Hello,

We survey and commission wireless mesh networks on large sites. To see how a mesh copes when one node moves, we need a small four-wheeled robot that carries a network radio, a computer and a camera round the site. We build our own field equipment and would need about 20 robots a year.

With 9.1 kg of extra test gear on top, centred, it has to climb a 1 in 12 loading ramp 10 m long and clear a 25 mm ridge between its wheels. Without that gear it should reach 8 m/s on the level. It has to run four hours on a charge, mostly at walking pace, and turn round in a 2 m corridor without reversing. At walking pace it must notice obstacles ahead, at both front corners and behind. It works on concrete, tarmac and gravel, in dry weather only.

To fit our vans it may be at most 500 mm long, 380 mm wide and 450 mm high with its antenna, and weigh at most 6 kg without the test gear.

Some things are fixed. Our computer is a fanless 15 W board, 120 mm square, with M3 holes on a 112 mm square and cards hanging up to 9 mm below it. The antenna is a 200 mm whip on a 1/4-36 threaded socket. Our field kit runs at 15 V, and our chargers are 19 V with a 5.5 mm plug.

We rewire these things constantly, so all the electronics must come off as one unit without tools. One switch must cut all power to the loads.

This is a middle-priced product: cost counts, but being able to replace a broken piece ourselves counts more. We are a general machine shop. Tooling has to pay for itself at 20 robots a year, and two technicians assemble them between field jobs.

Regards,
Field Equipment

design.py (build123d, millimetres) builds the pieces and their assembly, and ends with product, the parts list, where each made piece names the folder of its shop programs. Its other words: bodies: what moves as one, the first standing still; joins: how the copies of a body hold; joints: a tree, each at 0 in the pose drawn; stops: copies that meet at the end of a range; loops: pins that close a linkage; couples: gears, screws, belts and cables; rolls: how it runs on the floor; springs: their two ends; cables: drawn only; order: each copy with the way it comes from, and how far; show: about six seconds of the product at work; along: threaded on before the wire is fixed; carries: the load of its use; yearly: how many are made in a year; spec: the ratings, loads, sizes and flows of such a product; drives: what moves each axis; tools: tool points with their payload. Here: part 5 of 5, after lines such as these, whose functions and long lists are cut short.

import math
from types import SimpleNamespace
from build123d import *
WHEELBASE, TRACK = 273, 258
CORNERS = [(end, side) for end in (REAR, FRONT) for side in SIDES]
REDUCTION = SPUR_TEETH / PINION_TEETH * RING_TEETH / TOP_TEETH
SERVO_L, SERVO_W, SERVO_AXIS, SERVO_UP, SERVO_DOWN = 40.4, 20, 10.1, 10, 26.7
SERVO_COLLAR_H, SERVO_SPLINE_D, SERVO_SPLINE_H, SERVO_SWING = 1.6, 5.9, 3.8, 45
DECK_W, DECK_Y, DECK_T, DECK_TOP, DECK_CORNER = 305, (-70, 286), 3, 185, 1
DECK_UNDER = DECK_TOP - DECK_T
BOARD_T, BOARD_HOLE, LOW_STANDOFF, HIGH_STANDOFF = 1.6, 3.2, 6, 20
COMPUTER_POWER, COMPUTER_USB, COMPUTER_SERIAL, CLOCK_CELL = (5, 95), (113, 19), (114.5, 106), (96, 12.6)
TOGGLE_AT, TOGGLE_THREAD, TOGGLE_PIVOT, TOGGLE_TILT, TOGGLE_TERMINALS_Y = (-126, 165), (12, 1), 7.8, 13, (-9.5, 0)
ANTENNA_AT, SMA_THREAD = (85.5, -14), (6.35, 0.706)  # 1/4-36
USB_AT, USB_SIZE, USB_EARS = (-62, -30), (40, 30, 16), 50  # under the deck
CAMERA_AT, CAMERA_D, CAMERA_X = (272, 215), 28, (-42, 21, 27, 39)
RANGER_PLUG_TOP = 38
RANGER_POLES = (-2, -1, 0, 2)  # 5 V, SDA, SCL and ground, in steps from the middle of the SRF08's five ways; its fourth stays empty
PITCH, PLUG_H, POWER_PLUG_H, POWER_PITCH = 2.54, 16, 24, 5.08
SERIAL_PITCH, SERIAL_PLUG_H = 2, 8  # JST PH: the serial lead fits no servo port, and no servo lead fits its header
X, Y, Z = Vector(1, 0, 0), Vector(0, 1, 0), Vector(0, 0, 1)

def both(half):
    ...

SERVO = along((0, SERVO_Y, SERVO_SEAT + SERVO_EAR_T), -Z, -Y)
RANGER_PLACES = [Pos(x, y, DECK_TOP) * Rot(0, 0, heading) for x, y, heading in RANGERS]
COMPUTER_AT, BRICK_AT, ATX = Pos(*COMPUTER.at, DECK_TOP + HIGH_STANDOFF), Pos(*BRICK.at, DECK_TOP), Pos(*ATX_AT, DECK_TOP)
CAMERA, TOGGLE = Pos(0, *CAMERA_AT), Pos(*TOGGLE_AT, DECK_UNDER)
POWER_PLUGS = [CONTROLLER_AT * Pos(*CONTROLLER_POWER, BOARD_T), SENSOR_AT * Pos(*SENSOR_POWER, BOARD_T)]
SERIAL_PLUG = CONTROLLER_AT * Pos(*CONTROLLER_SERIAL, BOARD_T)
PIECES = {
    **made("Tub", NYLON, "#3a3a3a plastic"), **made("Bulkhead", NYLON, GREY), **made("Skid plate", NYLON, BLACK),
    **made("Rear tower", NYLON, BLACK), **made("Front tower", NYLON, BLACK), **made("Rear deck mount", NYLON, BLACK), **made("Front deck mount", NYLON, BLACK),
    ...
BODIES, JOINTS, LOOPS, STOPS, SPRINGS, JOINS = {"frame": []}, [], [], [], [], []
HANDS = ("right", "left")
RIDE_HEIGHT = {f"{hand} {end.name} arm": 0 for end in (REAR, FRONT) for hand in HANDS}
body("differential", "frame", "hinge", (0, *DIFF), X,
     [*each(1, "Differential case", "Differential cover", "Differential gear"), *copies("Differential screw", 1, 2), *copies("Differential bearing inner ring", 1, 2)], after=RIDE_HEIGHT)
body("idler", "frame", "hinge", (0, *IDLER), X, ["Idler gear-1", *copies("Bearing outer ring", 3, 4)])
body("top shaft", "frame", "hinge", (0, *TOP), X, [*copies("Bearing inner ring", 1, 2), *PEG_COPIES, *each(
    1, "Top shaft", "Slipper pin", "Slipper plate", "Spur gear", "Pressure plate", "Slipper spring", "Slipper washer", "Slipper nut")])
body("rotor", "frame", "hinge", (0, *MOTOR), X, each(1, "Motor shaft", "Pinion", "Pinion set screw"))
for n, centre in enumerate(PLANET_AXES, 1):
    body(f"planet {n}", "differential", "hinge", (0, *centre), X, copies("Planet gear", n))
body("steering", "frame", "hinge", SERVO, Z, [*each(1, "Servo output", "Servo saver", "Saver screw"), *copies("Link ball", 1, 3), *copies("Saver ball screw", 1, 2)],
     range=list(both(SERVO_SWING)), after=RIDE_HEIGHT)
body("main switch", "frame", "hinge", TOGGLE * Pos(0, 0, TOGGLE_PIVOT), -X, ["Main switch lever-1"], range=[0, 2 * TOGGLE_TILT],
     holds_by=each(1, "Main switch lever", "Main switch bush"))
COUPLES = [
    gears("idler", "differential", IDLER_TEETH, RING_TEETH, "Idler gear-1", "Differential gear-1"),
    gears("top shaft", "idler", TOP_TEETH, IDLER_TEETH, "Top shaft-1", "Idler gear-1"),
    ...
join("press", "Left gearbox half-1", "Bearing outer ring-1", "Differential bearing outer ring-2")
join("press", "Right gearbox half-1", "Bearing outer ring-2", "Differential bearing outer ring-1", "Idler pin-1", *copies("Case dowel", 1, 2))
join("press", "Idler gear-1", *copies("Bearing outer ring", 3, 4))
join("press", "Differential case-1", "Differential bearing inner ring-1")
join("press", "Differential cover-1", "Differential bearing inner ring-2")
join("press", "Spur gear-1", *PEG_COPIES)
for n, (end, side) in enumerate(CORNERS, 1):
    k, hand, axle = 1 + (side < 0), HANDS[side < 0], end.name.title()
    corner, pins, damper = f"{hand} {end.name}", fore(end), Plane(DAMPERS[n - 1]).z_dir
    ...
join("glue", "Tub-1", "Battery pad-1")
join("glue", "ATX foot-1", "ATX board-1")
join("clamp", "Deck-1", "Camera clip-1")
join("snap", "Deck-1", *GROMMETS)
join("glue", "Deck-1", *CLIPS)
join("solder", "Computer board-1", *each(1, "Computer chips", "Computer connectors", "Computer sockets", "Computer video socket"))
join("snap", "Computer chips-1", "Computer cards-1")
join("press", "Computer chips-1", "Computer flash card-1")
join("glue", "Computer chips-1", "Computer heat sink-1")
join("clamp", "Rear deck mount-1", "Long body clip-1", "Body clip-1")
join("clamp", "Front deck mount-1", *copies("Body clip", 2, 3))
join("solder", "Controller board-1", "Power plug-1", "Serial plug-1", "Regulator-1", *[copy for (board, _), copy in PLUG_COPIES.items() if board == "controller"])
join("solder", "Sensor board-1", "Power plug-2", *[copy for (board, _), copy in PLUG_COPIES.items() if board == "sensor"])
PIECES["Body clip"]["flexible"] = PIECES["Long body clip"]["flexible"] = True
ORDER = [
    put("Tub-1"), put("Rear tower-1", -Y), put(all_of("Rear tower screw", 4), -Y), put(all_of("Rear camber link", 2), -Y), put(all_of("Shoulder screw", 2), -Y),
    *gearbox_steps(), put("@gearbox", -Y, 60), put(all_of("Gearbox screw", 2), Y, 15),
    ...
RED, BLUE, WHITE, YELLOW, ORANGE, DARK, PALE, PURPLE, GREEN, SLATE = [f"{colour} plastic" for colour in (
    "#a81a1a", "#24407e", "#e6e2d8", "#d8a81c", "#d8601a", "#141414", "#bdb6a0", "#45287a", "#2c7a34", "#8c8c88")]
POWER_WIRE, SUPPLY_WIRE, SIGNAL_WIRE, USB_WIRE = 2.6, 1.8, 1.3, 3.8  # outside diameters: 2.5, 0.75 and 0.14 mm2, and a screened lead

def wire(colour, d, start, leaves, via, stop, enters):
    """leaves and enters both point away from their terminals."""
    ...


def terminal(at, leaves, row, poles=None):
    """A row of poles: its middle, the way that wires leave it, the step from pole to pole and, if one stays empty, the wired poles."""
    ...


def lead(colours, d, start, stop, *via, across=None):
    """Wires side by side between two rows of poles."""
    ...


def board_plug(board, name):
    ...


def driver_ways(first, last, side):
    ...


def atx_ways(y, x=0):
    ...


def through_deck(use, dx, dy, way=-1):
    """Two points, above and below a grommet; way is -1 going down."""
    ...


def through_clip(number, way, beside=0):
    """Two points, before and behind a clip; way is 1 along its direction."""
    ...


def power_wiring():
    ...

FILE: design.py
def supply_wiring():
    computer = [terminal(COMPUTER_AT * Pos(COMPUTER_POWER[0] + x, COMPUTER_POWER[1], BOARD_T + 20), Z, 2.5 * Y) for x in both(1.25)]
    (controller, onward), (_, sensor) = [[terminal(at * Pos(0, y, POWER_PLUG_H - 2), Z, POWER_PITCH * X) for y in both(1)] for at in POWER_PLUGS]
    return [*lead((SLATE, PURPLE, RED, RED, ORANGE, ORANGE), SUPPLY_WIRE, atx_ways(13.5, -2.1), computer[1], (-80, 97, 254), (-48, 95, 252)),
            *lead((YELLOW, DARK, DARK, DARK, ORANGE, GREEN), SUPPLY_WIRE, atx_ways(13.5, 2.1), computer[0], (-76, 97, 248), (-50, 95, 245)),
            *lead((YELLOW, DARK, DARK, RED), SUPPLY_WIRE, atx_ways(34.5, 2.1), controller, (-72, 125, 246), (-38, 142, 243)),
            *lead((YELLOW, DARK, DARK, RED), SUPPLY_WIRE, onward, sensor, (-20, 152, 262), (22, 150, 290), (68, 144, 262), across=X + Y)]


def signal_wiring():
    arches = [[(110, 242, 240), (66, 224, 256), (30, 208, 276), (44, 198, 282), (78, 200, 248)], [(54, 250, 241), (12, 226, 256), (8, 204, 280), (44, 188, 284), (82, 193, 246)],
              [(-62, 245, 250), (-20, 216, 270), (45, 196, 272), (84, 188, 240)], [(-108, 240, 240), (-52, 210, 256), (30, 180, 268), (82, 180, 245)],
              [(2, -40, 242), (26, 30, 247), (62, 110, 250), (87, 160, 244)]]
    rangers = [terminal(at * Pos(0, 0.75, RANGER_PLUG_TOP), Z, PITCH * Plane(at).x_dir, RANGER_POLES) for at in RANGER_PLACES]
    serial = terminal(COMPUTER_AT * Pos(*COMPUTER_SERIAL, BOARD_T + 17), Z, PITCH * Y)
    servo = terminal(SERVO * Pos(SERVO_AXIS, 0, 5 - SERVO_DOWN), -Y, 1.4 * Vector(-1, 0, 0))
    usb = [terminal(COMPUTER_AT * Pos(COMPUTER_USB[0] + x, COMPUTER_USB[1] + y, BOARD_T + 16), Z, X) for x in both(2) for y in both(4)]
    sockets = [(USB_AT[0] + USB_SIZE[0] / 2, USB_AT[1] + y, DECK_UNDER - 10) for y in (-12, -6, 0, 6, 12)]
    camera = (CAMERA * Pos(25, -CAMERA_D / 2 + 1.5, 0)).position
    return [
        *[w for n, (ranger, arch) in enumerate(zip(rangers, arches), 1) for w in lead((RED, WHITE, BLUE, DARK), SIGNAL_WIRE, ranger, board_plug("sensor", f"sonar {n}"), *arch, across=X + Y)],
        *lead((RED, ORANGE, YELLOW, DARK), SIGNAL_WIRE, board_plug("sensor", "bus"), board_plug("controller", "bus"), (110, 138, 262), (80, 128, 308), (42, 148, 282), (30, 163, 240)),
        *lead((RED, ORANGE, YELLOW, DARK), SIGNAL_WIRE, driver_ways(0, 3, 1), board_plug("controller", "driver"), (-27, -36, 203), (-10, -14, 222), (20, 40, 240), (24, 90, 243), (8, 134, 234), across=X - Y),
        *lead((YELLOW, DARK, ORANGE), SIGNAL_WIRE, serial, terminal(SERIAL_PLUG * Pos(0, 0, SERIAL_PLUG_H), Z, SERIAL_PITCH * X), (72, 106, 256), (60, 116, 286), (38, 132, 272), (20, 146, 240)),
        *lead((DARK, RED, WHITE), SIGNAL_WIRE, board_plug("controller", "steering"), servo, (-8, 147, 222), (-1, 133, 213), *through_deck("Servo", 0, 0), (0, 146, 162), (0, 206, 154),
              (0, 225, 143), (0, 224.5, 120), across=0.3 * Y - X),
        *[wire(PALE, USB_WIRE, header.at, Z, [(68 + 2 * k, 2 + k, 237 - 2 * k), (62 + 3 * k, -36 - 2 * k, 211 - 3 * k), (40 + 4.5 * k, -73 - k, 193 - k), (19 + 5 * k, -73 - k, 177 - k),
                                              (-2 + 5 * k, -53 + 3 * k, 174)], sockets[k], X) for k, header in enumerate(usb)],
        wire(WHITE, USB_WIRE, camera, -Y, [(10, 242, 216), (-36, 252, 218), (-48, 282, 207), (-32, 300, 186), (10, 296, 171), (58, 272, 176),
                                           *through_clip(4, -1), *through_clip(5, -1), (66, 16, 174), (48, -8, 173), (-20, -17, 172)], sockets[-1], X),
        wire(DARK, 1.8, (*ANTENNA_AT, DECK_UNDER - 9), -Z, [(78, -17, 163), *through_deck("Coax", 0, 0, 1), (66, -16, 198)], (COMPUTER_AT * Pos(102, -10, -3.5)).position, X)]


# Rails
#   15 V, 20 A: battery (protection and cut-off inside), 20 A fuse at the pack, block connector 3, main switch, the converter's input posts, motor driver.
#   16.8 V, 3 A: charger board, block connector 2, 5 A fuse at the pack, the battery's charging lead. The pack's own board reads its thermistor and ends the charge.
#   12 V, 6 A:  converter, to the ATX converter.
#   12 V 2 A, 5 V 6 A, 3.3 V 6 A: ATX converter, to the computer (9 wires), and to the controller and on to the sensor board (4 wires).
#   5 V standby, 1.5 A (purple): ATX converter, to the computer. That is set to start on power: it pulls PS_ON (green) low, and leaves reset on PWR_OK (grey).
#   6 V, 3 A:   the controller's step-down regulator, from 12 V to its servo ports; it loses 2.3 W with the servo stalled.
# Loads and inputs
#   Drive motor (20 A peak): motor driver, by connector 1 and the red and black pair under the deck. The driver brakes by shorting it.
#               The controller reads the driver's current and limits its square over time: 4.4 A for good, 12.7 A for 30 s, 20 A for 10 s.
#   Motor driver: I2C and 5 V from the controller. Steering servo (2.2 A at stall): servo port 1, through its own grommet.
#   Five rangers (15 mA each): sonar ports 1 to 5 of the sensor board, which the controller reads by its I2C lead.
#               At the ranger the lead has a five-way plug: 1 is 5 V (red), 2 SDA (white), 3 SCL (blue), 4 empty, 5 ground (black).
#   Camera: USB, from the computer's header by the sockets under the deck. Antenna: coaxial lead to the radio card. Controller: serial lead to the computer.
#   Like plugs have like pins: 5 V, SDA, SCL, ground on all four-way signal plugs, and ground, supply, signal on the servo and infrared ports.
#   Stop: the main switch cuts every load, and pulling connectors 2 and 3 leaves the deck dead; the controller stops the motor when the computer's heartbeat fails. There is no brake, encoder or fan.
CABLES = [*power_wiring(), *supply_wiring(), *signal_wiring()]


def scene(seconds, move):
    return {"move": {**RIDE_HEIGHT, **move}, "seconds": seconds}


def full_lock(way):
    """The caster presses the inner wheel down and lifts the outer one; the arms give way."""
    inner, outer = HANDS[::way]
    return {"steering": way * SERVO_SWING, f"{inner} front arm": 3.2, f"{outer} front arm": -1.3}


product = {
    "name": "Research robot", "yearly": 20, "pieces": PIECES, "bodies": BODIES, "joins": JOINS,
    "joints": JOINTS, "loops": LOOPS, "couples": COUPLES, "stops": STOPS, "springs": SPRINGS,
    "rolls": {"along": [0, 1, 0], "wheels": [[f"{HANDS[side < 0]} {end.name} wheel", f"Tyre-{n}"] for n, (end, side) in enumerate(CORNERS, 1)],
              "driven_by": "right rear wheel"},  # the differential drives both rear wheels
    "drives": [  # 21000 rpm through 12.9 to 1, at 85%: 0.03 N m at 4.4 A, and 0.136 N m at the driver's limit of 20 A
        {"joint": "differential", "by": ["Motor can-1", "Motor shaft-1"], "rated": 0.33, "peak": 1.5, "speed": round(21000 * 6 / REDUCTION)},
        # Turning the loaded tyres at rest asks 0.53 N m of the servo
        {"joint": "steering", "by": ["Servo case-1", "Servo output-1"], "rated": 0.65, "peak": 2, "speed": 315}],
    "tools": [{"on": "Deck-1", "at": [0, WHEELBASE / 2, DECK_TOP], "payload_kg": 9.1}],
    "carries": [{"on": ["Deck-1"], "newtons": 89}],
    "cables": CABLES, "order": ORDER,
    "show": [scene(0.3, {"main switch": 2 * TOGGLE_TILT}), scene(1.5, {"differential": -360}), scene(0.6, full_lock(1)), scene(0.5, {"steering": 0}),
             scene(0.5, full_lock(-1)), scene(0.6, {"steering": 0}), scene(1.5, {"differential": 0})],
    "spec": {"grams": 4500, "size": [326, 404, 387], "volts": 15, "run_hours": 4},
}
